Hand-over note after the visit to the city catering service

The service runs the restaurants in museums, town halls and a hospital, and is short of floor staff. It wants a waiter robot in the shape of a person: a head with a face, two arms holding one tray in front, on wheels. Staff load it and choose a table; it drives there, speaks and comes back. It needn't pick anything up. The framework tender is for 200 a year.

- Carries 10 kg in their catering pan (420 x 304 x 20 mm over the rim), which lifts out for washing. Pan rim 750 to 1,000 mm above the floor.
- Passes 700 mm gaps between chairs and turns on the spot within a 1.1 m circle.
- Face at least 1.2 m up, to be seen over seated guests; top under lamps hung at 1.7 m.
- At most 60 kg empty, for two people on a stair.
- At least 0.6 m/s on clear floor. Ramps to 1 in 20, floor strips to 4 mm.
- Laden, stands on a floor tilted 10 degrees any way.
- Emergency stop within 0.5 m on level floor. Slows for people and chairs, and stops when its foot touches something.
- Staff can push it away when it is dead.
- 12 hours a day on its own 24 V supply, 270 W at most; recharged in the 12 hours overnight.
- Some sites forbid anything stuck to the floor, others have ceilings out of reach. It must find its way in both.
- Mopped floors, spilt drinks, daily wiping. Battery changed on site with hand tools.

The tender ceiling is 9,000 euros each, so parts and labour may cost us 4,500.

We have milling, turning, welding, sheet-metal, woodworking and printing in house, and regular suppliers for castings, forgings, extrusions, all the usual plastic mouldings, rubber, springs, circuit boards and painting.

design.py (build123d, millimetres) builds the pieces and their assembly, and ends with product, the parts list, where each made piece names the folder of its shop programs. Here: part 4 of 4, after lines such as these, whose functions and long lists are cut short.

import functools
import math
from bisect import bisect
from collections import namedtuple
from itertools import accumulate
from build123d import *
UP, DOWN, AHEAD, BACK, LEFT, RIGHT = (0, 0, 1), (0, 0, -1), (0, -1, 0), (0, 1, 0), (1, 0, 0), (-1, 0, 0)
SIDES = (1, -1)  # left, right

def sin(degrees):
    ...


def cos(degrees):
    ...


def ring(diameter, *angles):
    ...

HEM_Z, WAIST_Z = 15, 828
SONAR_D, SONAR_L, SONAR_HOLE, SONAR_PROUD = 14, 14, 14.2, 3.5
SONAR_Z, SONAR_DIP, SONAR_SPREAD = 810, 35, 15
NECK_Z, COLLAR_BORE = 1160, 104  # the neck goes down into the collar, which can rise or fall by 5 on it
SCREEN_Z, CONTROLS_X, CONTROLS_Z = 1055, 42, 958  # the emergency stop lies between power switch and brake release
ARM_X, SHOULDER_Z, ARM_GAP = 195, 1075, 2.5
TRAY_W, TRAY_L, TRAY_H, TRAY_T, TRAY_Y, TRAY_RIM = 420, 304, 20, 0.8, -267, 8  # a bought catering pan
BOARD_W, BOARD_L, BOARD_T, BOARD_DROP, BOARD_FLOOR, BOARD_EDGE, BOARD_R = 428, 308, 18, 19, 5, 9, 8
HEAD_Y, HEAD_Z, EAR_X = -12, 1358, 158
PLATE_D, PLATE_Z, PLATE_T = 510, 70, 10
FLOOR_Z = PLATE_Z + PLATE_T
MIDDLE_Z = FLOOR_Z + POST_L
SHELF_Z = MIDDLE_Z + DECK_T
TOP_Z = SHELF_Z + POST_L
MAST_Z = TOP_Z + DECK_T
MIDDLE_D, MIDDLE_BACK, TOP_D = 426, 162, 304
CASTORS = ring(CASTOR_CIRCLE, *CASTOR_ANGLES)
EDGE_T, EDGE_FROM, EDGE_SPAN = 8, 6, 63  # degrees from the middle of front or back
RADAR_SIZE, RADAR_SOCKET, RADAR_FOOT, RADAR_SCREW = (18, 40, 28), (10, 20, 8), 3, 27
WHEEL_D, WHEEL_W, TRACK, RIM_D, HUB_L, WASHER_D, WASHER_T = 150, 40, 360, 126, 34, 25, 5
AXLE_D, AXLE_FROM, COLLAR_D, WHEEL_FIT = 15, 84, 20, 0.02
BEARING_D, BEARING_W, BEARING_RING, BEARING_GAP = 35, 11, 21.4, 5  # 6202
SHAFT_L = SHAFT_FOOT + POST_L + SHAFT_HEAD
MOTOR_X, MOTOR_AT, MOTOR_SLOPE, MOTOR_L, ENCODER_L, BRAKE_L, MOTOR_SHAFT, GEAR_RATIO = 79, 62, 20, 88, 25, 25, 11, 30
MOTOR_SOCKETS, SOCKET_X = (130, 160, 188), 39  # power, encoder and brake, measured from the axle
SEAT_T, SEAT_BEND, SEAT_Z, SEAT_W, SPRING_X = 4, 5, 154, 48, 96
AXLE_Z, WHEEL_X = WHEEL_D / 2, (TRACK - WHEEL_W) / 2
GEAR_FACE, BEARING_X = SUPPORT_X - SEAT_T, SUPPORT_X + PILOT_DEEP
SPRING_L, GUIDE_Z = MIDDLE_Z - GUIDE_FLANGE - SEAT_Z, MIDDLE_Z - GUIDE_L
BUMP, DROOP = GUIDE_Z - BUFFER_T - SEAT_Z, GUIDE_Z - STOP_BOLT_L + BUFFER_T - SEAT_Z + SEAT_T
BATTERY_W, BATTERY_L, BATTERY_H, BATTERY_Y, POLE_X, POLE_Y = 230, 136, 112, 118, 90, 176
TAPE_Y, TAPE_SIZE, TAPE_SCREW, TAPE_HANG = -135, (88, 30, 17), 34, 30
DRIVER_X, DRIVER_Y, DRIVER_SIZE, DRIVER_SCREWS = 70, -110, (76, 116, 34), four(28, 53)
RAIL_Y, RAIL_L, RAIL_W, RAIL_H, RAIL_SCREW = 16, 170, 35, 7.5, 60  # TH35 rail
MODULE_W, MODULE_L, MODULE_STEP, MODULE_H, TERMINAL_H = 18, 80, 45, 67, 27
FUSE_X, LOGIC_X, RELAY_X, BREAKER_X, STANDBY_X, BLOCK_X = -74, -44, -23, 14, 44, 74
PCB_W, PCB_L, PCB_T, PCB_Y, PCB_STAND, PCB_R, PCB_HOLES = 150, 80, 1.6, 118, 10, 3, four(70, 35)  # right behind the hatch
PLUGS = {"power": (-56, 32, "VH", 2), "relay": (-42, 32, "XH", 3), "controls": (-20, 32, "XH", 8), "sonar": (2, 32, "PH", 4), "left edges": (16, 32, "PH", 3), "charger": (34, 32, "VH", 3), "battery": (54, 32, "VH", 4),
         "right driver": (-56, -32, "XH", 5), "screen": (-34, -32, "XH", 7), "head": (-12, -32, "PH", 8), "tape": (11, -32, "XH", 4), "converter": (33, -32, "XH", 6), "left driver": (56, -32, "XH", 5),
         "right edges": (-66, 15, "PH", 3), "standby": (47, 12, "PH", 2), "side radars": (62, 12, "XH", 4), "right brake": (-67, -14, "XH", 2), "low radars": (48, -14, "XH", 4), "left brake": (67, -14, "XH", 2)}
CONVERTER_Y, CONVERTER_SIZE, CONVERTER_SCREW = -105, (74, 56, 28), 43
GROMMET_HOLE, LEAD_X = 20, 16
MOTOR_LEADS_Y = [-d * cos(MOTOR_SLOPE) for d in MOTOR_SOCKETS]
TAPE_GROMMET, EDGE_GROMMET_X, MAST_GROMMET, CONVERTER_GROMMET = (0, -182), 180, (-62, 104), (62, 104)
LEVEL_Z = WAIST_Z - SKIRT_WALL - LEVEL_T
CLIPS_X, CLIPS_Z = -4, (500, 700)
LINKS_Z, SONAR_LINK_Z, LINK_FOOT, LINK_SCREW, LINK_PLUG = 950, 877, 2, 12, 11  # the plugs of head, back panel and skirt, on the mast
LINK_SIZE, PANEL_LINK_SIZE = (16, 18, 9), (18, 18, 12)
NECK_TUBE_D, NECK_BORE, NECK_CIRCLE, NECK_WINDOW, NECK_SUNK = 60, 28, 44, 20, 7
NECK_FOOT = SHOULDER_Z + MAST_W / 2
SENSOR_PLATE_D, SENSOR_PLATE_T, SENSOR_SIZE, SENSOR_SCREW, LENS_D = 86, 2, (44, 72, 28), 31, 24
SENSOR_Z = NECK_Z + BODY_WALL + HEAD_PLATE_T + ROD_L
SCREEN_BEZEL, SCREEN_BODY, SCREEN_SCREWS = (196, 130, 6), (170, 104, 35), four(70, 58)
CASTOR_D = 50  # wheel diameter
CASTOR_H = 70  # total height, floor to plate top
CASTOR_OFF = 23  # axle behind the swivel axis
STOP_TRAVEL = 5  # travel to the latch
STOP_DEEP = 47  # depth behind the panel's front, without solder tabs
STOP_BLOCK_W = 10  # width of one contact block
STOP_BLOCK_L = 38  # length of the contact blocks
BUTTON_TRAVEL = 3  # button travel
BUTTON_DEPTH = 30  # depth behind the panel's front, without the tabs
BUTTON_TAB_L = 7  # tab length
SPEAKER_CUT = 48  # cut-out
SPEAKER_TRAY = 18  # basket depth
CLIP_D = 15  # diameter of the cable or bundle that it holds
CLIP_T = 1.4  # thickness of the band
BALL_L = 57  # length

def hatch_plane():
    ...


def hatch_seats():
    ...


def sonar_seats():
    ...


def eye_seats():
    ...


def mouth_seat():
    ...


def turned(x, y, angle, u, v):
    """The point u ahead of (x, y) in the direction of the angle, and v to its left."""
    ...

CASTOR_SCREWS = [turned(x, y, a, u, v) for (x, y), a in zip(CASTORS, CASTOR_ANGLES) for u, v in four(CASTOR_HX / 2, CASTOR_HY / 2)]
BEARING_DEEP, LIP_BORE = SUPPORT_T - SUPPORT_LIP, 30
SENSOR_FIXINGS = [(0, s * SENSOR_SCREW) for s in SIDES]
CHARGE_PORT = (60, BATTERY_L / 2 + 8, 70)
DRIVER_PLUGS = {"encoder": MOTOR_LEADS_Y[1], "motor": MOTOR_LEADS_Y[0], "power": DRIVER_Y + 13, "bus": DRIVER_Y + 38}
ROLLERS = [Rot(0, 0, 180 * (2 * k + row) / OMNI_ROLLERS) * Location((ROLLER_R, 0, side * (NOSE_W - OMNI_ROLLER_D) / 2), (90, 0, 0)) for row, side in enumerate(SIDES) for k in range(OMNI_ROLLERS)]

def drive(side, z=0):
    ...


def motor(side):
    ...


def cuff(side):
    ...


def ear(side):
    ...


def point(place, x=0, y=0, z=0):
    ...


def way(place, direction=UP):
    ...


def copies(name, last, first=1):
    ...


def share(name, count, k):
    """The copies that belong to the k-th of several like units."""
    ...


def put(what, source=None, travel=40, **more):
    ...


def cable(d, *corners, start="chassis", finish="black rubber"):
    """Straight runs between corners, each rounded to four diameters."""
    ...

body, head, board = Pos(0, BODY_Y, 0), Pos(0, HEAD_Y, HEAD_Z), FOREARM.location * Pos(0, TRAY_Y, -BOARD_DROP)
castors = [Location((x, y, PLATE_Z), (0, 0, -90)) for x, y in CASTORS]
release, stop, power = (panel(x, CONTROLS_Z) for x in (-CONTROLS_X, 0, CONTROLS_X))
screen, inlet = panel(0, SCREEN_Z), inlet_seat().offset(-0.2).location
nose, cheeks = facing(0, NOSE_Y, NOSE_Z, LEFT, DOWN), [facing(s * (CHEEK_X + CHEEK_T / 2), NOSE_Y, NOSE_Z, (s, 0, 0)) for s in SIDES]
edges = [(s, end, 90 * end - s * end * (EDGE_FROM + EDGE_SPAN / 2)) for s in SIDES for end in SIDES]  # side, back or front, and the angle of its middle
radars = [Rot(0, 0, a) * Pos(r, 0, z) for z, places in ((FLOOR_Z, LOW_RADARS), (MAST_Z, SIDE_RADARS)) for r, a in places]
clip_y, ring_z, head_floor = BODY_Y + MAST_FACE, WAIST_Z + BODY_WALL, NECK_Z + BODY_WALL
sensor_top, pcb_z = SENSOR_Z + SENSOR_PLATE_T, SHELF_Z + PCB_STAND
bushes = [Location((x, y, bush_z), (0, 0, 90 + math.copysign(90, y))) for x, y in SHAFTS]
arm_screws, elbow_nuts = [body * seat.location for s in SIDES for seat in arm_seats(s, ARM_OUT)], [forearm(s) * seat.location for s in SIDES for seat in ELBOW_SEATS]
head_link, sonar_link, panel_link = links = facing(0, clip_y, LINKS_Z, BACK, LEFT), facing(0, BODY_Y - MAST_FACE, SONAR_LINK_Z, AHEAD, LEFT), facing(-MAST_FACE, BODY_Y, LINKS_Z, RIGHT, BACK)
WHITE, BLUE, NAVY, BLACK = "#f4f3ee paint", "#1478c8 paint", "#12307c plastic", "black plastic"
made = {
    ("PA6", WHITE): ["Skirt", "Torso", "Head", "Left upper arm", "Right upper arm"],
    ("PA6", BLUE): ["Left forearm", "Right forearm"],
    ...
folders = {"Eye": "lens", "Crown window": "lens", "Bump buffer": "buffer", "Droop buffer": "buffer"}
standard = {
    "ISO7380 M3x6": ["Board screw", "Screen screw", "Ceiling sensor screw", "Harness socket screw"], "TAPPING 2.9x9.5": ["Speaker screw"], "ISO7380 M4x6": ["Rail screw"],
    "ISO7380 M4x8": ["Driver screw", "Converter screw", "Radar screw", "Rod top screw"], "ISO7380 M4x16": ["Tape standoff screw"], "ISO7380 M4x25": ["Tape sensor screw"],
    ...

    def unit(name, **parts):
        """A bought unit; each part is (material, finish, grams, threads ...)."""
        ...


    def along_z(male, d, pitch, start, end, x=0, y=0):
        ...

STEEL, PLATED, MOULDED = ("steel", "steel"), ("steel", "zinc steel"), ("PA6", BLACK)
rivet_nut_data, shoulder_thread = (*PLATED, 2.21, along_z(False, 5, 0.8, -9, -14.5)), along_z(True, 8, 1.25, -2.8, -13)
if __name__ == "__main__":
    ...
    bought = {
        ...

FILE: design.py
        **unit("magnetic tape sensor 24 V 1 W, 8 points, with tag reader, RS-485", Tape_sensor=("aluminium", "black paint", 95)),
        **unit("ultrasonic sensor 14 mm, 5 V 0.1 W, RS-485", Sonar=("PBT-GF30", "#f4f3ee plastic", 8)),
        **unit("infrared ceiling marker sensor 5 V 1.5 W, RS-485", Ceiling_sensor=("ABS", BLACK, 90, *(along_z(False, 3, 0.5, 0, -8, x, y) for x, y in SENSOR_FIXINGS))),
        **unit("touch panel computer 7 inch, 12 V 10 W, with radio", Touch_screen=("ABS", BLACK, 620, *(along_z(False, 3, 0.5, 0, 5, x, y) for x, y in SCREEN_SCREWS)), Touch_screen_glass=("glass", "#10141c plastic", 50)),
        **unit("emergency stop button 22 mm, 40 mm head, twist release, 2 NC", Emergency_stop=("PA6", "yellow plastic", 14, along_z(True, 22, 1.5, -13, -0.5)), Emergency_stop_head=("PA6", "red plastic", 14),
               Emergency_stop_nut=(*MOULDED, 4, along_z(False, 22, 1.5, -8, -2)), Emergency_stop_contacts=(*MOULDED, 28)),
        **unit("panel push button 22 mm, latching, flush, 5 A, lit 24 V", Power_switch=("stainless steel", "chrome", 28.8, along_z(True, 22, 1, 0, -16)), Power_switch_button=("stainless steel", "chrome", 4.8),
               Power_switch_nut=("brass", "chrome", 5, along_z(False, 22, 1, -2, -5))),
        **unit("panel push button 22 mm, momentary, flush, 5 A", Brake_release=("stainless steel", "chrome", 28.8, along_z(True, 22, 1, 0, -16)), Brake_release_button=("stainless steel", "chrome", 4.8),
               Brake_release_nut=("brass", "chrome", 5, along_z(False, 22, 1, -2, -5))),
        **unit("GX aviation connector, 16 mm panel socket, 3 pins, 125 V, 7 A", Charging_socket=("zinc", "chrome", 9.6, along_z(True, 16, 1, 0, 11.5)), Charging_socket_insert=("bakelite", BLACK, 1.2),
               Charging_socket_pins=("brass", "brass", 1.36), Charging_socket_nut=("zinc", "chrome", 1.4, along_z(False, 16, 1, 2, 4))),
        **unit("rubber dust cap for a GX16 socket", Charging_socket_cap=("rubber", "light grey rubber", 1.7)),
        **unit("full-range loudspeaker 52 x 52 x 32, 4 ohm, 5 W", Speaker=(*PLATED, 67), Speaker_magnet=("ferrite", "dark grey plastic", 37), Speaker_cone=("paper", BLACK, 1.4), Speaker_terminals=("brass", "brass", 0.4)),
        **unit("catering pan 420 x 304 x 20, stainless steel 0.8", Tray=("stainless steel 304", "stainless steel", 980)),
        **unit("shoulder screw 10 x 16, M8, ISO 7379, 12.9", Fitted_screw=("steel", "blackened steel", 24.1, shoulder_thread)),
        **unit("shoulder screw 10 x 30, M8, ISO 7379, 12.9", Stop_bolt=("steel", "blackened steel", 32.7, shoulder_thread)),
        **unit("linear ball bush 12 x 21 x 57, long, 657 N", Ball_bush=("bearing steel", "ground steel", 80)),
        **unit("linear shaft 12 h6 x 132, hardened to 60 HRC and ground, both ends tapped M6", Guide_shaft=("bearing steel", "ground steel", 109, along_z(False, 6, 1, 0, 15), along_z(False, 6, 1, SHAFT_L, SHAFT_L - 15))),
        **unit("shaft circlip DIN 471 21 x 1.2, groove 20 x 1.3", Ball_bush_circlip=("spring steel", "blackened steel", 1.45)),
        **unit("shaft circlip DIN 471 15 x 1, groove 14.3 x 1.1", Axle_circlip=("spring steel", "blackened steel", 0.72)),
        **unit("parallel key DIN6885 A 5 x 5 x 25, steel C45", Gearbox_key=(*STEEL, 4.7)),
        **unit("parallel key DIN6885 A 5 x 5 x 12, steel C45", Wheel_key=(*STEEL, 2.1)),
        **unit("parallel key DIN6885 A 4 x 4 x 16, steel C45", Motor_key=(*STEEL, 1.9)),
        **unit("blind rivet nut M5, flat head, sheet 3-5.5, steel", Hatch_rivet_nut=rivet_nut_data, Panel_rivet_nut=rivet_nut_data, Elbow_rivet_nut=rivet_nut_data),
        **unit("large or penny washer ISO7093 M5, 15 x 1, zinc steel", Upper_arm_washer=(*PLATED, 1.21), Forearm_washer=(*PLATED, 1.21), Tray_board_washer=(*PLATED, 1.21)),
        **unit("wire-to-wire connector, 8 poles at 3 mm, 5 A, keyed and latching, with fixing feet", Harness_socket=("PA6", "white plastic", 3), Harness_plug=("PA6", "white plastic", 2)),
        **unit("wire-to-wire connector, 15 poles at 3 mm, 5 A, keyed and latching, with fixing feet", Panel_socket=("PA6", "white plastic", 5), Panel_plug=("PA6", "white plastic", 3)),
        **unit("nylon P-clip 15 mm, 12 wide, M5, black", Cable_clip=(*MOULDED, 1.57)),
        **unit("nylon snap grommet for a 20 mm hole, bore 17, 6 mm panel", Grommet=(*MOULDED, 1)),
        **unit("hexagon standoff M4 x 30, female-female, 7 across flats, brass", Tape_sensor_standoff=("brass", "brass", 9.18, along_z(False, 4, 0.7, 0, 10), along_z(False, 4, 0.7, 30, 20))),
        **unit("male-female hexagon standoff M3 x 10 + 6, 5.5 across flats, brass", Board_standoff=("brass", "brass", 2.23, along_z(True, 3, 0.5, -0.75, -6), along_z(False, 3, 0.5, 10, 4))),
        **unit("hexagon standoff M5 x 20, female-female, 8 across flats, brass", Tray_standoff=("brass", "brass", 6.79, along_z(False, 5, 0.8, 0, 10), along_z(False, 5, 0.8, 20, 10))),
        **unit("hexagon standoff M5 x 30, female-female, 8 across flats, brass", Forearm_standoff=("brass", "brass", 10.98, along_z(False, 5, 0.8, 0, 12), along_z(False, 5, 0.8, 30, 18)))}
    for name in ("Speaker cone", "Axle circlip", "Ball bush circlip", "Cable clip", "Grommet"):
        bought[name]["flexible"] = True
    pieces = {**{name: {"folder": folders.get(name, name.lower().replace(" ", "_")), "material": material, "finish": finish} for (material, finish), names in made.items() for name in names},
              **{name: {"bought": size} for size, names in standard.items() for name in names}, **bought}

    # ---------------------------------------------------------------- what moves, and how each drive and arm is built
    lift_off = way(board, (0, -sin(18), cos(18)))  # the tray comes away up and forward, from under the chest
    rollers = copies("Nose wheel roller", len(ROLLERS))
    # The tray only lies in its board and lifts out freely
    bodies = {"chassis": [], "tray": ["Tray-1"], "stop head": ["Emergency stop head-1"], "power button": ["Power switch button-1"], "release button": ["Brake release button-1"],
              "nose wheel": ["Nose wheel-1", *rollers]}
    joints = [{"name": "tray", "type": "slide", "on": "chassis", "moves": "tray", "at": point(board), "axis": lift_off, "range": [0, 60], "loose": True},
              {"name": "emergency stop", "type": "slide", "on": "chassis", "moves": "stop head", "at": point(stop), "axis": AHEAD, "range": [0, STOP_TRAVEL], "holds_by": ["Emergency stop-1", "Emergency stop head-1"]},
              {"name": "power", "type": "slide", "on": "chassis", "moves": "power button", "at": point(power), "axis": AHEAD, "range": [0, BUTTON_TRAVEL], "holds_by": ["Power switch-1", "Power switch button-1"]},
              {"name": "brake release", "type": "slide", "on": "chassis", "moves": "release button", "at": point(release), "axis": AHEAD, "range": [0, BUTTON_TRAVEL], "holds_by": ["Brake release-1", "Brake release button-1"]},
              {"name": "nose wheel", "type": "hinge", "on": "chassis", "moves": "nose wheel", "at": point(nose), "axis": LEFT}]
    stops, couples, springs, drives, joins, drive_steps, arm_steps = [], [], [], [], [], [], []
    for k, place in enumerate(castors, 1):
        bodies |= {f"castor fork {k}": [f"Castor fork-{k}"], f"castor wheel {k}": [f"Castor wheel-{k}"]}
        joints += [{"name": f"castor swivel {k}", "type": "hinge", "on": "chassis", "moves": f"castor fork {k}", "at": point(place), "axis": UP},
                   {"name": f"castor wheel {k}", "type": "hinge", "on": f"castor fork {k}", "moves": f"castor wheel {k}", "at": point(place, -CASTOR_OFF, 0, CASTOR_D / 2 - CASTOR_H), "axis": LEFT}]
    for k, s, hand in ((1, 1, "left"), (2, -1, "right")):
        def own(*names):
            return [f"{name}-{k}" for name in names]

        carriage, wheel, rotor, outward, inward = f"{hand} carriage", f"{hand} wheel", f"{hand} rotor", (s, 0, 0), (-s, 0, 0)
        bracket, upper_arm, lower_arm = (f"{hand.title()} {name}-1" for name in ("motor bracket", "upper arm", "forearm"))
        guides, outer, inner = (share(name, 2, k) for name in ("Ball bush", "Bearing outer ring", "Bearing inner ring"))
        clips, flank_way = share("Ball bush circlip", 4, k), way(arm_screws[2 * k - 1])
        bodies |= {carriage: [bracket, *own("Axle support", "Gearbox case", "Motor stator", "Motor brake"), *guides, *clips, *outer, *share("Gearbox screw", 4, k), *share("Motor screw", 4, k)],
                   wheel: [*own("Axle", "Bearing spacer", "Axle circlip", "Gearbox key", "Wheel key", "Wheel centre", "Tyre", "Wheel washer", "Wheel screw", "Gearbox output"), *inner],
                   rotor: own("Motor rotor", "Motor key", "Gearbox input")}
        joints += [{"name": f"{hand} suspension", "type": "slide", "on": "chassis", "moves": carriage, "at": point(bushes[2 * k - 1], z=BALL_L / 2), "axis": UP, "range": [DROOP, BUMP]},
                   {"name": wheel, "type": "hinge", "on": carriage, "moves": wheel, "at": point(drive(s, TRACK / 2)), "axis": LEFT},
                   {"name": rotor, "type": "hinge", "on": carriage, "moves": rotor, "at": point(motor(s)), "axis": way(motor(s))}]
        stops += [{"joint": f"{hand} suspension", "at": rise, "between": [bracket, *own(buffer)]} for rise, buffer in ((BUMP, "Bump buffer"), (DROOP, "Droop buffer"))]
        couples.append({"follows": rotor, "drive": wheel, "ratio": s * GEAR_RATIO, "between": own("Gearbox input", "Gearbox output"), "unit": True})
        springs.append({"copy": f"Spring-{k}", "from": [carriage, [s * SPRING_X, 0, SEAT_Z]], "to": ["chassis", [s * SPRING_X, 0, SEAT_Z + SPRING_L]]})
        # The two brakes hold with 64 N, and stop the loaded robot from full speed in 0.3 m. That pitches it with 30 N m, and the rear castors stay down up to 44; stronger ones would lift them.
        drives.append({"joint": wheel, "by": own("Motor stator", "Motor rotor"), "rated": 7, "peak": 14, "speed": 600, "brake": True})
        joins += [*([part, *own("Axle support"), "press"] for part in outer), *([part, *own("Axle"), "press"] for part in inner + own("Gearbox key", "Wheel key")),
                  [*own("Motor key", "Motor rotor"), "press"], [*own("Axle circlip", "Axle"), "snap"], *([*own(buffer, "Stop bolt"), "press"] for buffer in ("Bump buffer", "Droop buffer")),
                  *([clip, guides[n // 2], "snap"] for n, clip in enumerate(clips)), [*own("Waist pin"), "Waist plate-1", "press"],
                  [*own("Shoulder plate", "Arm frame"), "weld"], [*own("Shoulder pin", "Shoulder stub"), "press"], *([nut, lower_arm, "crimp"] for nut in share("Elbow rivet nut", 2, k)),
                  [*own("Forearm lid"), lower_arm, "glue"], [*own("Elbow filler"), lower_arm, "glue"],
                  [*own("Eye"), "Head-1", "glue"], [*own("Ear grille"), "Head-1", "glue"], [*own("Battery foam", "Battery strap"), "glue"]]
        drive_steps += [
            {"group": f"{hand} motor", "steps": [put(own("Motor stator", "Motor brake", "Motor rotor")), put(own("Motor key"), way(motor(s), LEFT), 10)]},
            {"group": f"{hand} drive", "steps": [
                put(own("Axle support")), put(guides, UP, 60), put(clips[::2], UP, 15), put(clips[1::2], DOWN, 15),
                put([outer[1], inner[1]], inward), put(own("Bearing spacer"), inward), put([outer[0], inner[0]], inward),
                put(own("Axle"), outward, 90), put(own("Axle circlip"), inward, 50), put(own("Gearbox key", "Wheel key"), way(drive(s), LEFT), 10), put(bracket, inward, 60),
                put(own("Spring"), UP), put(own("Bump buffer"), UP, 50), put(own("Spring guide"), UP, 50), put(own("Droop buffer"), inward), put(own("Stop bolt"), DOWN, 38),
                put(own("Gearbox case", "Gearbox output", "Gearbox input"), inward, 60), put(share("Gearbox screw", 4, k), outward, 50),
                put(f"@{hand} motor", way(motor(s)), 30), put(share("Motor screw", 4, k), way(motor(s)), 20),
                put(own("Wheel centre", "Tyre"), outward), put(own("Wheel washer"), outward), put(own("Wheel screw"), outward)]},
            put(f"@{hand} drive", UP, 210), put(share("Guide shaft screw", 2, k), DOWN, 25)]
        arm_steps += [
            {"group": f"{hand} arm frame", "steps": [put(own("Arm frame")), put(own("Shoulder plate"), inward, 20), put(share("Tray standoff", 2, k), way(board), 15), put(share("Forearm standoff", 2, k), way(board, DOWN), 15),
                                                     put(share("Standoff screw", 4, k)[:2], way(board, DOWN)), put(share("Standoff screw", 4, k)[2:], way(board))]},
            {"group": f"{hand} stub", "steps": [put(own("Shoulder stub")), put(own("Shoulder pin"), outward, 20)]},
            {"group": f"{hand} arm", "steps": [
                put(lower_arm), put(share("Elbow rivet nut", 2, k), way(cuff(s)), 20), put(f"@{hand} arm frame", way(board), 130),
                put(share("Forearm washer", 2, k), way(board, DOWN), 15), put(share("Forearm screw", 2, k), way(board, DOWN), 15), put(own("Elbow filler"), way(board)),
                put(own("Cuff"), path=[[0, 0, 100], [-4 * s, 0, 0], [0, 0, 190]]), put(share("Cuff screw", 2, k), way(cuff(s))),
                put(own("Arm block"), inward), put(share("Arm block screw", 2, k), outward), put(upper_arm, path=[[0, 0, 15], [-12 * s, 0, 0], [0, 0, 275]]),
                put(share("Upper arm washer", 2, k), flank_way, 15), put(share("Upper arm screw", 2, k), flank_way, 15), put(f"@{hand} stub", inward, 60), put(share("Shoulder screw", 4, k), inward, 30)]},
            put(f"@{hand} arm", outward, 160), put(own("Fitted screw", "Stub screw"), BACK)]
    # The rivet nuts are drawn as sold; once set, their necks fold behind the wall
    joins += [*([grommet, "Middle deck-1", "snap"] for grommet in copies("Grommet", 7)), *([grommet, "Top deck-1", "snap"] for grommet in copies("Grommet", 9, 8)),
              *([edge, "Bottom plate-1", "glue"] for edge in copies("Contact edge", 4)),
              *([f"{module}-1", "Rail-1", "snap"] for module in ("Logic fuse", "Fuse", "Relay", "Breaker", "Standby battery", "Distribution block")), *([sonar, "Skirt-1", "glue"] for sonar in copies("Sonar", 5)),
              *([nut, "Skirt-1", "crimp"] for nut in copies("Hatch rivet nut", 6)), *([nut, "Torso-1", "crimp"] for nut in copies("Panel rivet nut", 6)),
              *([nut, "Front tie-1", "press"] for nut in copies("Tie nut", 4)), ["Hatch gasket-1", "Battery hatch-1", "glue"], ["Charging socket cap-1", "Charging socket-1", "press"],
              ["Touch screen glass-1", "Touch screen-1", "glue"], ["Charging socket insert-1", "Charging socket-1", "press"],
              ["Mouth-1", "Head-1", "glue"], ["Crown window-1", "Crown cap-1", "glue"], ["Cap mount-1", "Crown cap-1", "glue"],
              *([magnet, other, how] for magnet in copies("Cap magnet", 3) for other, how in (("Cap mount-1", "glue"), ("Sensor plate-1", "magnet")))]

    # Service: the battery slides out through the hatch once its two rear brackets are off. The main board lies right above it, and fuses, relay and breaker stand behind the board, in reach over it.
    # Each drive is run up and down its shafts before their screws are tightened.
    # With the torso on and the waist screws slack, the levelling screws are turned through the collar until the hem's bore stands 23 off the bottom plate's rim all round, within 0.5; then the waist screws are tightened.
    # Behind the back panel, two plugs, two tie bolts and the three waist screws free torso, arms and head as one. With the hatch off and the sonars unplugged, the skirt then lifts straight off.
    order = [
        put("Bottom plate-1"), put(copies("Post", 4), UP), put(copies("Post foot screw", 4), DOWN, 30), put(copies("Guide shaft", 4), UP),
        *(put([f"Castor {part}-{k}" for part in ("plate", "fork", "wheel")], DOWN) for k in range(1, 5)),
        *(put([f"Castor screw-{n + 1}" for n, (x, _) in enumerate(CASTOR_SCREWS) if s * (x - CASTORS[n // 4][0]) > 0], path=[[0, 0, -11], [25 * s, 0, 0], [0, 0, -70]]) for s in SIDES),  # each fork swivels aside for the key
        {"group": "nose wheel", "steps": [
            put(["Nose wheel-1", "Nose wheel sleeve-1", *rollers]), *(put(f"Nose {part}-{k}", (s, 0, 0), 20) for part in ("bracket", "washer") for k, s in enumerate(SIDES, 1)),
            put("Nose bolt-1", LEFT, 70), put("Nose nut-1", RIGHT, 20)]},
        put("@nose wheel", DOWN), put(copies("Nose bracket screw", 4), DOWN),
        put(copies("Glide", 4), DOWN), put(copies("Glide screw", 4), DOWN, 75),
        *(put(f"Contact edge-{k}", way(Rot(0, 0, a), LEFT)) for k, (*_, a) in enumerate(edges, 1)),
        put(copies("Tape sensor standoff", 2), DOWN), put(copies("Tape standoff screw", 2), UP), put("Tape sensor-1", DOWN), put(copies("Tape sensor screw", 2), DOWN),
        *drive_steps,
        put(copies("Radar", 2), path=[[0, 0, 2], [0, -60, 0]]), put(copies("Radar screw", 4), UP, 10),
        put(copies("Battery bracket", 6), UP), put(copies("Battery bracket screw", 6), UP), put("Battery-1", UP, 60),
        *({"group": f"strap {k}", "steps": [put(f"Battery strap-{k}"), put(f"Battery foam-{k}", DOWN, 20)]} for k in (1, 2)),
        put("@strap 1", UP, 130), put("@strap 2", UP, 130), put(copies("Battery strap screw", 4), UP),
        {"group": "middle deck", "steps": [
            put("Middle deck-1"), put(copies("Grommet", 7), UP, 10), put(copies("Motor driver", 2), UP), put(copies("Driver screw", 8), UP), put("Rail-1", UP), put(copies("Rail screw", 2), UP),
            put(["Logic fuse-1", "Fuse-1", "Relay-1", "Breaker-1", "Standby battery-1", "Distribution block-1"], UP), put(copies("Board standoff", 4), UP), put("Main board-1", UP), put(copies("Board screw", 4), UP),
            put(copies("Post", 8, 5), UP), put(copies("Post screw", 8, 5), DOWN)]},
        put("@middle deck", UP), put(copies("Post screw", 4) + copies("Guide shaft screw", 8, 5) + copies("Spring guide screw", 2), UP),
        {"group": "front tie", "steps": [put("Front tie-1"), put(copies("Tie nut", 4), AHEAD, 10)]},
        {"group": "waist plate", "steps": [put("Waist plate-1"), put(copies("Waist pin", 2), UP, 10)]},
        {"group": "skirt seat", "steps": [put("Skirt seat-1"), put(copies("Levelling screw", 3), UP, 10)]},
        {"group": "mast", "steps": [
            put("Mast-1"), put(["Mast gusset-1", "Waist bracket-1"], LEFT), put(["Mast gusset-2", "Waist bracket-2"], RIGHT), put(copies("Mast bolt", 4), LEFT, 65), put(copies("Mast nut", 4), RIGHT, 15),
            put("@waist plate", UP, 250), put(copies("Waist plate screw", 4), DOWN, 10), put("@skirt seat", UP, 250), put("Rear tie-1", BACK), put("@front tie", AHEAD), put(copies("Tie bolt", 2), BACK, 60),
            put(copies("Cable clip", 2), BACK), put(copies("Cable clip screw", 2), BACK),
            *(step for k, (kind, n) in enumerate((("Harness", 1), ("Harness", 2), ("Panel", 1)), 1)
              for step in (put([f"{kind} socket-{n}", f"{kind} plug-{n}"], way(links[k - 1])), put(share("Harness socket screw", 2, k), way(links[k - 1])))),
            put("Top deck-1", DOWN), *(put(share("Gusset bolt", 2, k), path=[[0, 0, 26], [140 * s, 0, 0]]) for k, s in enumerate(SIDES, 1)), put(copies("Gusset nut", 4), DOWN),
            put(copies("Grommet", 9, 8), UP, 20), put("Converter-1", UP), put(copies("Converter screw", 2), UP), put(copies("Radar", 4, 3), UP), put(copies("Radar screw", 8, 5), UP)]},
        put("@mast", UP), put(copies("Post screw", 12, 9), UP),
        {"group": "skirt", "steps": [put("Skirt-1"), *(put(name, way(seat.location), 30) for name, seat in zip(copies("Sonar", 5) + copies("Hatch rivet nut", 6), sonar_seats() + hatch_seats()))]},
        put("@skirt", UP, 1100),
        {"group": "torso", "steps": [put("Torso-1"), put(copies("Panel rivet nut", 6), BACK, 20)]},
        put("@torso", UP, 280), put("Waist ring-1", path=[[0, 0, 260], [0, 200, 0]]), put(copies("Waist screw", 3), UP, 360),
        put("Shoulder bar-1", LEFT, 290), put(copies("Tie bolt", 4, 3), BACK, 60), put("Neck tube-1", UP, 90), put(copies("Neck screw", 2), UP, 100),
        *arm_steps,
        put(copies("Tray board washer", 4), way(board), 30), put("Tray board-1", path=[[0, 0, 24], [0, -100, 30]]), put(copies("Tray board screw", 4), way(board), 20), put(copies("Forearm lid", 2), way(board), 20),
        {"group": "head", "steps": [
            put("Head-1"), *(put(name, way(seat.location), 10) for name, seat in zip(["Eye-1", "Eye-2", "Mouth-1"], [*eye_seats(), mouth_seat()])),
            *(step for k, s in ((1, 1), (2, -1)) for step in (put([f"Speaker{part}-{k}" for part in ("", " magnet", " cone", " terminals")], (s, 0, 0)),
                                                              put(share("Speaker screw", 4, k), (s, 0, 0), 20), put(f"Ear grille-{k}", (s, 0, 0), 20)))]},
        put("@head", UP),
        {"group": "sensor stand", "steps": [put("Head plate-1"), put(copies("Sensor rod", 2), UP), put(copies("Rod foot screw", 2), DOWN)]},
        put("@sensor stand", UP, 335), put(copies("Head screw", 3), UP, 30),
        {"group": "ceiling sensor", "steps": [put("Sensor plate-1"), put("Ceiling sensor-1", DOWN), put(copies("Ceiling sensor screw", 2), UP)]},
        put("@ceiling sensor", UP), put(copies("Rod top screw", 2), UP),
        {"group": "crown", "steps": [put("Crown cap-1"), put("Crown window-1", UP, 10), put("Cap mount-1", DOWN), put(copies("Cap magnet", 3), DOWN)]},
        put("@crown", UP, 80),
        {"group": "back panel", "steps": [
            put("Back panel-1"), put(["Touch screen-1", "Touch screen glass-1"], BACK), put(copies("Screen screw", 4), AHEAD), put(["Emergency stop-1", "Emergency stop head-1"], BACK), put("Emergency stop nut-1", AHEAD),
            put("Emergency stop contacts-1", AHEAD), *(step for name in ("Power switch", "Brake release") for step in (put([f"{name}-1", f"{name} button-1"], BACK, 50), put(f"{name} nut-1", AHEAD, 50)))]},
        put("@back panel", BACK, 70), put(copies("Panel screw", 6), BACK, 25),
        {"group": "hatch", "steps": [
            put("Battery hatch-1"), put("Hatch gasket-1", way(hatch_plane().location, DOWN)), put(["Charging socket-1", "Charging socket insert-1", "Charging socket pins-1"], way(inlet, DOWN), 20),
            put("Charging socket nut-1", way(inlet), 20), put("Charging socket cap-1", way(inlet), 20)]},
        put("@hatch", way(hatch_plane().location)), *(put(name, way(seat.location), 25) for name, seat in zip(copies("Hatch screw", 6), hatch_seats())),
        put("Tray-1", lift_off)]

    # ---------------------------------------------------------------- wiring
    # 24 V drives, 11 A rated and 21 A peak: battery - fuse 25 A - relay 32 A - breaker 20 A - distribution block, in 4 mm2; two cores of 1.5 mm2 to each driver.
    # 24 V logic, 1.3 A: from the main fuse through the logic fuse of 4 A, and from the block's minus, to the main board; there through its own fuse and the power switch.
    # 12 V, 3 A: the converter, for the touch panel. 5 V, 3 A: the board's step-down converter, for controller, amplifier, sonars and ceiling sensor.
    # Each motor and its encoder reach their own driver by two leads, and its brake the main board by a third. The drivers take their orders by RS-485, as do tape sensor, radars, sonars and ceiling sensor.
    # The emergency stop has two contacts. One lies in series with the relay's coil; the other feeds the drivers' enable inputs and, through a switch on the board, the brakes' coils, 0.25 A.
    # Either stops the motors, and the brakes close by their springs, as they do when the robot is switched off or runs flat.
    # While the brake release is held, it feeds the coils past power switch, stop and controller, so that the robot can be wheeled away; the controller reads it, and won't drive meanwhile.
    # 24 V standby, 0.25 A: the release draws on the main battery or, if that is flat, on the standby battery, which lasts three hours of pushing.
    # The main battery feeds it through one diode, the standby battery through two in series, one of them silicon, so that its primary cells are never charged.
    # The controller charges the drivers through 100 ohm before it closes the relay, and not while the charger is in. It reads the relay's far side, and won't drive on a welded contact.
    # The two front contact edges share an input, and so do the two at the back; a touch or a broken lead makes the controller brake and drop the relay. The amplifier on the board feeds the two speakers.
    # Charging, 3 A for ten hours: socket - the board's fuse of 5 A and blocking diode - the battery's charging port, so the socket's pins are dead. Its third pin has a guarded input.
    # Head, back panel and sonars each unplug on the mast, and the hatch at the board. The leads of hatch and back panel have a loop, so that these can be drawn back first.
    RED = "red rubber"
    pole_z, clamp_z, step_z, socket_z = FLOOR_Z + BATTERY_H + 8, SHELF_Z + TERMINAL_H, SHELF_Z + MODULE_STEP, SHELF_Z + DRIVER_SIZE[2] + 8
    front, rear, plug_z = RAIL_Y - MODULE_L / 2, RAIL_Y + MODULE_L / 2, pcb_z + PCB_T + 7
    sonars, port = [seat.location for seat in sonar_seats()], Vector(CHARGE_PORT) + (0, BATTERY_Y, FLOOR_Z)

    def plug(name, rise, aside=0):
        x, y, *_ = PLUGS[name]
        return [(x + aside, PCB_Y + y, plug_z), (x + aside, PCB_Y + y, plug_z + rise)]

    def over_the_edge(name):
        """Up behind the middle deck, and down into its plug."""
        x = PLUGS[name][0]
        return [(x, MIDDLE_BACK + 30, MIDDLE_Z), (x, MIDDLE_BACK + 30, plug_z + 28), *plug(name, 28)[::-1]]

    def up_the_mast(name, u, v, top):
        """From its plug to its place in the bundle, through the grommet and both clips."""
        x, y, hole = CLIPS_X + u, clip_y + CLIP_T + CLIP_D / 2 + v, (MAST_GROMMET[0] + u, MAST_GROMMET[1] + v)
        return [*plug(name, 30), (*hole, TOP_Z - 25), (*hole, MAST_Z + 25), (x, y, CLIPS_Z[0] - 40), (x, y, top)]

    def socket_end(link, u=0, back=0, size=LINK_SIZE):
        return point(link, u, size[1] / 2 + back, size[2] / 2)

    def plug_end(link, u=0, out=0, size=LINK_SIZE):
        return point(link, u, -size[1] / 2 - LINK_PLUG - out, size[2] / 2)

    def to_the_head(u, top, *rest):
        z = NECK_FOOT + NECK_WINDOW
        return cable(4, plug_end(head_link, u), plug_end(head_link, u, 9), (u, 42, SHOULDER_Z - 78), (u, 42, z), (u, 0, z), (u, 0, top), *rest)

    def to_the_panel(d, u, rise, *rest):
        return cable(d, *(plug_end(panel_link, u, out, PANEL_LINK_SIZE) for out in (0, rise)), *rest)

    def sonar_end(k, u, out=0):
        return point(sonars[k], u, -abs(u), -SONAR_L - out)

    def radar_end(k, v):
        return [point(radars[k], 0, v, RADAR_SIZE[2] + RADAR_SOCKET[2] + rise) for rise in (0, 14)]

    def tab_end(button, v):
        return [point(button, 0, v, -BUTTON_DEPTH - BUTTON_TAB_L - out) for out in (0, 18)]

    cables = [
        *(cable(5, (s * POLE_X, POLE_Y, pole_z), (s * POLE_X, POLE_Y, clamp_z), (s * POLE_X, rear + 44, clamp_z), (x, rear + 18, clamp_z), (x, rear, clamp_z), finish=colour)
          for s, x, colour in ((-1, FUSE_X, RED), (1, BLOCK_X, "black rubber"))),
        *(cable(4, (a, y, clamp_z), (a, y + out, clamp_z), (b, y + out, clamp_z), (b, y, clamp_z), finish=RED) for a, b, y, out in ((FUSE_X, RELAY_X, front, -18), (RELAY_X, BREAKER_X, rear, 18), (BREAKER_X, BLOCK_X, front, -18))),
        cable(3, (FUSE_X, front + 8, step_z), (FUSE_X, front + 8, step_z + 14), (LOGIC_X, front + 8, step_z + 14), (LOGIC_X, front + 8, step_z), finish=RED),
        cable(2, (LOGIC_X, rear - 8, step_z), (LOGIC_X, rear - 8, step_z + 10), *plug("power", 24, -2)[::-1], finish=RED),
        cable(2, (BLOCK_X, rear - 8, step_z), (BLOCK_X, rear - 8, step_z + 10), *plug("power", 18, 2)[::-1]),
        cable(3, (RELAY_X, rear - 8, step_z), (RELAY_X, rear - 8, step_z + 16), *plug("relay", 28)[::-1]),
        cable(4, point(inlet, 0, 0, -12), point(inlet, 0, 0, -36), (-90, 204, 125), (-90, 200, 172), (PLUGS["charger"][0], 204, 172), *over_the_edge("charger")),
        cable(4, port, port + (0, 28, 0), *over_the_edge("battery"), finish=RED),
        *(cable(1.5, *((STANDBY_X + 4 * s, rear - 8, step_z + rise) for rise in (0, 26)), *plug("standby", 52, s)[::-1], finish=colour) for s, colour in ((-1, RED), (1, "black rubber"))),
        cable(3, *radar_end(0, -5), (5, TAPE_GROMMET[1] - 25, 140), (5, TAPE_GROMMET[1], 170), (5, TAPE_GROMMET[1], 262), (5, -85, 262), (0, -45, 268), (0, 104, 268), *plug("low radars", 36)[::-1]),
        cable(3, *radar_end(0, 5), (70, -225, 142), (-70, -225, 142), *radar_end(1, -5)[::-1]),
        cable(3, *plug("side radars", 60), (CONVERTER_GROMMET[0] + 3, CONVERTER_GROMMET[1] + 3, TOP_Z - 18), (CONVERTER_GROMMET[0] + 3, CONVERTER_GROMMET[1] + 3, MAST_Z + 30), (100, 30, MAST_Z + 50), *radar_end(2, 5)[::-1]),
        cable(3, *radar_end(2, -5), (60, -72, MAST_Z + 50), (-60, -72, MAST_Z + 50), *radar_end(3, 5)[::-1]),
        cable(4, (0, TAPE_Y, PLATE_Z - TAPE_HANG + 8), (0, TAPE_Y, 110), (*TAPE_GROMMET, 170), (*TAPE_GROMMET, 262), (0, rear, 262), *plug("tape", 32)[::-1]),
        cable(4, *plug("converter", 45), (*CONVERTER_GROMMET, TOP_Z - 18), (*CONVERTER_GROMMET, MAST_Z + 20), (66, CONVERTER_Y, MAST_Z + 20), (CONVERTER_SIZE[0] / 2, CONVERTER_Y, MAST_Z + 20)),
        *(cable(5, *up_the_mast(name, -2.6, 2.6 * s, WAIST_Z + 25), (-34, 21 + 4 * s, WAIST_Z + 52), *(socket_end(panel_link, 3.5 * s, back, PANEL_LINK_SIZE) for back in (28, 0))) for s, name in ((1, "controls"), (-1, "screen"))),
        *(to_the_panel(3, 2 - 4 * s, 25, (-72 - 4 * s, 24, 995), (-72 - 4 * s, 24, 897 - 3 * s), *(point(stop, -s * STOP_BLOCK_W / 2, y, 8 - STOP_DEEP) for y in (-61 - 3 * s, 2 - STOP_BLOCK_L / 2))) for s in SIDES),
        to_the_panel(4, -6, 45, (-45, -60, 1015), (60, -60, 1015), (60, 0, 1010), point(power, 0, 0, -85), point(power, 0, 0, -BUTTON_DEPTH - BUTTON_TAB_L)),
        cable(3, *tab_end(power, -5.5), (CONTROLS_X - 12, 32, 922), (12 - CONTROLS_X, 32, 922), *tab_end(release, 0)[::-1]),  # two cores of the power switch's lead go on to the brake release

        to_the_panel(4, 2, 55, (-108, 20, 1025), (-100, 34, 935), point(screen, 68, -120, -25), point(screen, 68, -SCREEN_BODY[1] / 2, -25)),
        cable(4, *up_the_mast("sonar", 2.6, 2.6, WAIST_Z + 45), (33, 20, 900), (33, -34, 925), socket_end(sonar_link, 0, 39), socket_end(sonar_link)),
        cable(4, plug_end(sonar_link), plug_end(sonar_link, 0, 41), (0, -78, LEVEL_Z - 1), sonar_end(2, 0, 14), sonar_end(2, 0)),
        *(cable(2.5, sonar_end(k, 3.5), sonar_end(k, 3.5, 12), *[(x, y, SONAR_Z) for x, y in ring(210, *angles)], sonar_end(k + 1, -3.5, 12), sonar_end(k + 1, -3.5)) for k, angles in enumerate(((150, 210), (), (), (-30, 30)))),
        cable(5, *up_the_mast("head", 2.6, -2.6, WAIST_Z + 60), socket_end(head_link, 0, 15), socket_end(head_link)),
        to_the_head(0, SENSOR_Z - SENSOR_SIZE[2])]
    for s, hand in ((1, "left"), (-1, "right")):
        x, feed, brake = s * DRIVER_X, (BLOCK_X + s * 4, front + 8), plug(f"{hand} brake", 62)[::-1]
        cables += [cable(6, (*feed, step_z), (*feed, 300), (x, DRIVER_PLUGS["power"], 300), (x, DRIVER_PLUGS["power"], socket_z)),
                   cable(4, *plug(f"{hand} driver", 40), (s * 98, rear, plug_z + 44), (s * 98, front, plug_z + 44), (x, DRIVER_PLUGS["bus"], plug_z + 44), (x, DRIVER_PLUGS["bus"], socket_z)),
                   *(cable(2.5, *((*turned(0, 0, a - s * end * EDGE_SPAN / 2, (PLATE_D + EDGE_T) / 2, -s * end * v), PLATE_Z + PLATE_T / 2) for v in (0, 25)), (s * 220, end * 30, 150),
                           *((s * EDGE_GROMMET_X, 2 * end, z) for z in (185, 250 - 2 * end)), (s * 140, 106, 250 - 2 * end), *plug(f"{hand} edges", 20 - 2 * end, 2 * s * end)[::-1]) for side, end, a in edges if side == s),
                   to_the_head(s * 4.2, NECK_Z + 55, (s * 100, -45, HEAD_Z - 55), point(ear(s), 0, -SPEAKER_CUT / 2 + 0.8, -SPEAKER_TRAY - 1.25))]
        # the brake's lead shares the encoder's grommet
        ends = [*([(x, DRIVER_PLUGS[name], socket_z + rise) for rise in (24, 0)] for name in ("motor", "encoder")), [(s * (LEAD_X - 5), front, brake[0][2]), (brake[0][0], rear + 14, brake[0][2]), *brake]]
        for reach, d, lead_x, y, end in zip(MOTOR_SOCKETS, (5.5, 5.5, 3), (LEAD_X, LEAD_X, LEAD_X - 5), (*MOTOR_LEADS_Y[:2], MOTOR_LEADS_Y[1]), ends):
            start, z = -reach * cos(MOTOR_SLOPE), AXLE_Z + reach * sin(MOTOR_SLOPE)
            cables.append(cable(d, (s * SOCKET_X, start, z), (s * lead_x, start, z), (s * lead_x, y, MIDDLE_Z - 20), (s * lead_x, y, end[0][2]), *end, start=f"{hand} carriage"))

    product = {
        "name": "Tray-carrying waiter robot", "yearly": 200, "pieces": pieces, "bodies": bodies, "joins": joins, "joints": joints, "stops": stops, "couples": couples, "springs": springs,
        "drives": drives, "cables": cables, "order": order,
        # the bearings' seats are drawn in the middle of k5 and K7
        "tolerances": {"Axle": {"features": [{"at": [AXLE_D / 2, 0, BEARING_X + BEARING_W], "size": "js5"}]}, "Axle support": {"features": [{"at": [BEARING_D / 2, 0, BEARING_DEEP / 2], "size": "JS7"}]}},
        "tools": [{"on": "Tray-1", "at": point(board, 0, 0, BOARD_FLOOR + TRAY_T), "payload_kg": 10}],
        "carries": [{"on": ["Tray-1"], "newtons": 100}],
        "rolls": {"along": AHEAD, "wheels": [["left wheel", "Tyre-1"], ["right wheel", "Tyre-2"], ["nose wheel", *rollers], *([f"castor wheel {k}", f"Castor wheel-{k}"] for k in range(1, 5))]},
        "show": [{"move": {"roll": 500}, "seconds": 1.2}, {"move": {"roll": 560, "left suspension": BUMP, "right suspension": BUMP}, "seconds": 0.3},
                 {"move": {"roll": 700, "left suspension": 0, "right suspension": 0}, "seconds": 0.6}, {"move": {"tray": 60}, "seconds": 0.8}, {"move": {"tray": 0}, "seconds": 0.8},
                 {"move": {"roll": 620, **{f"castor swivel {k}": 180 for k in range(1, 5)}}, "seconds": 0.7}, {"move": {"roll": 0}, "seconds": 1.6}],
        "spec": {"size": [580, None, 1500], "grams": 50000, "volts": 24, "watts": 270, "run_hours": 12}}
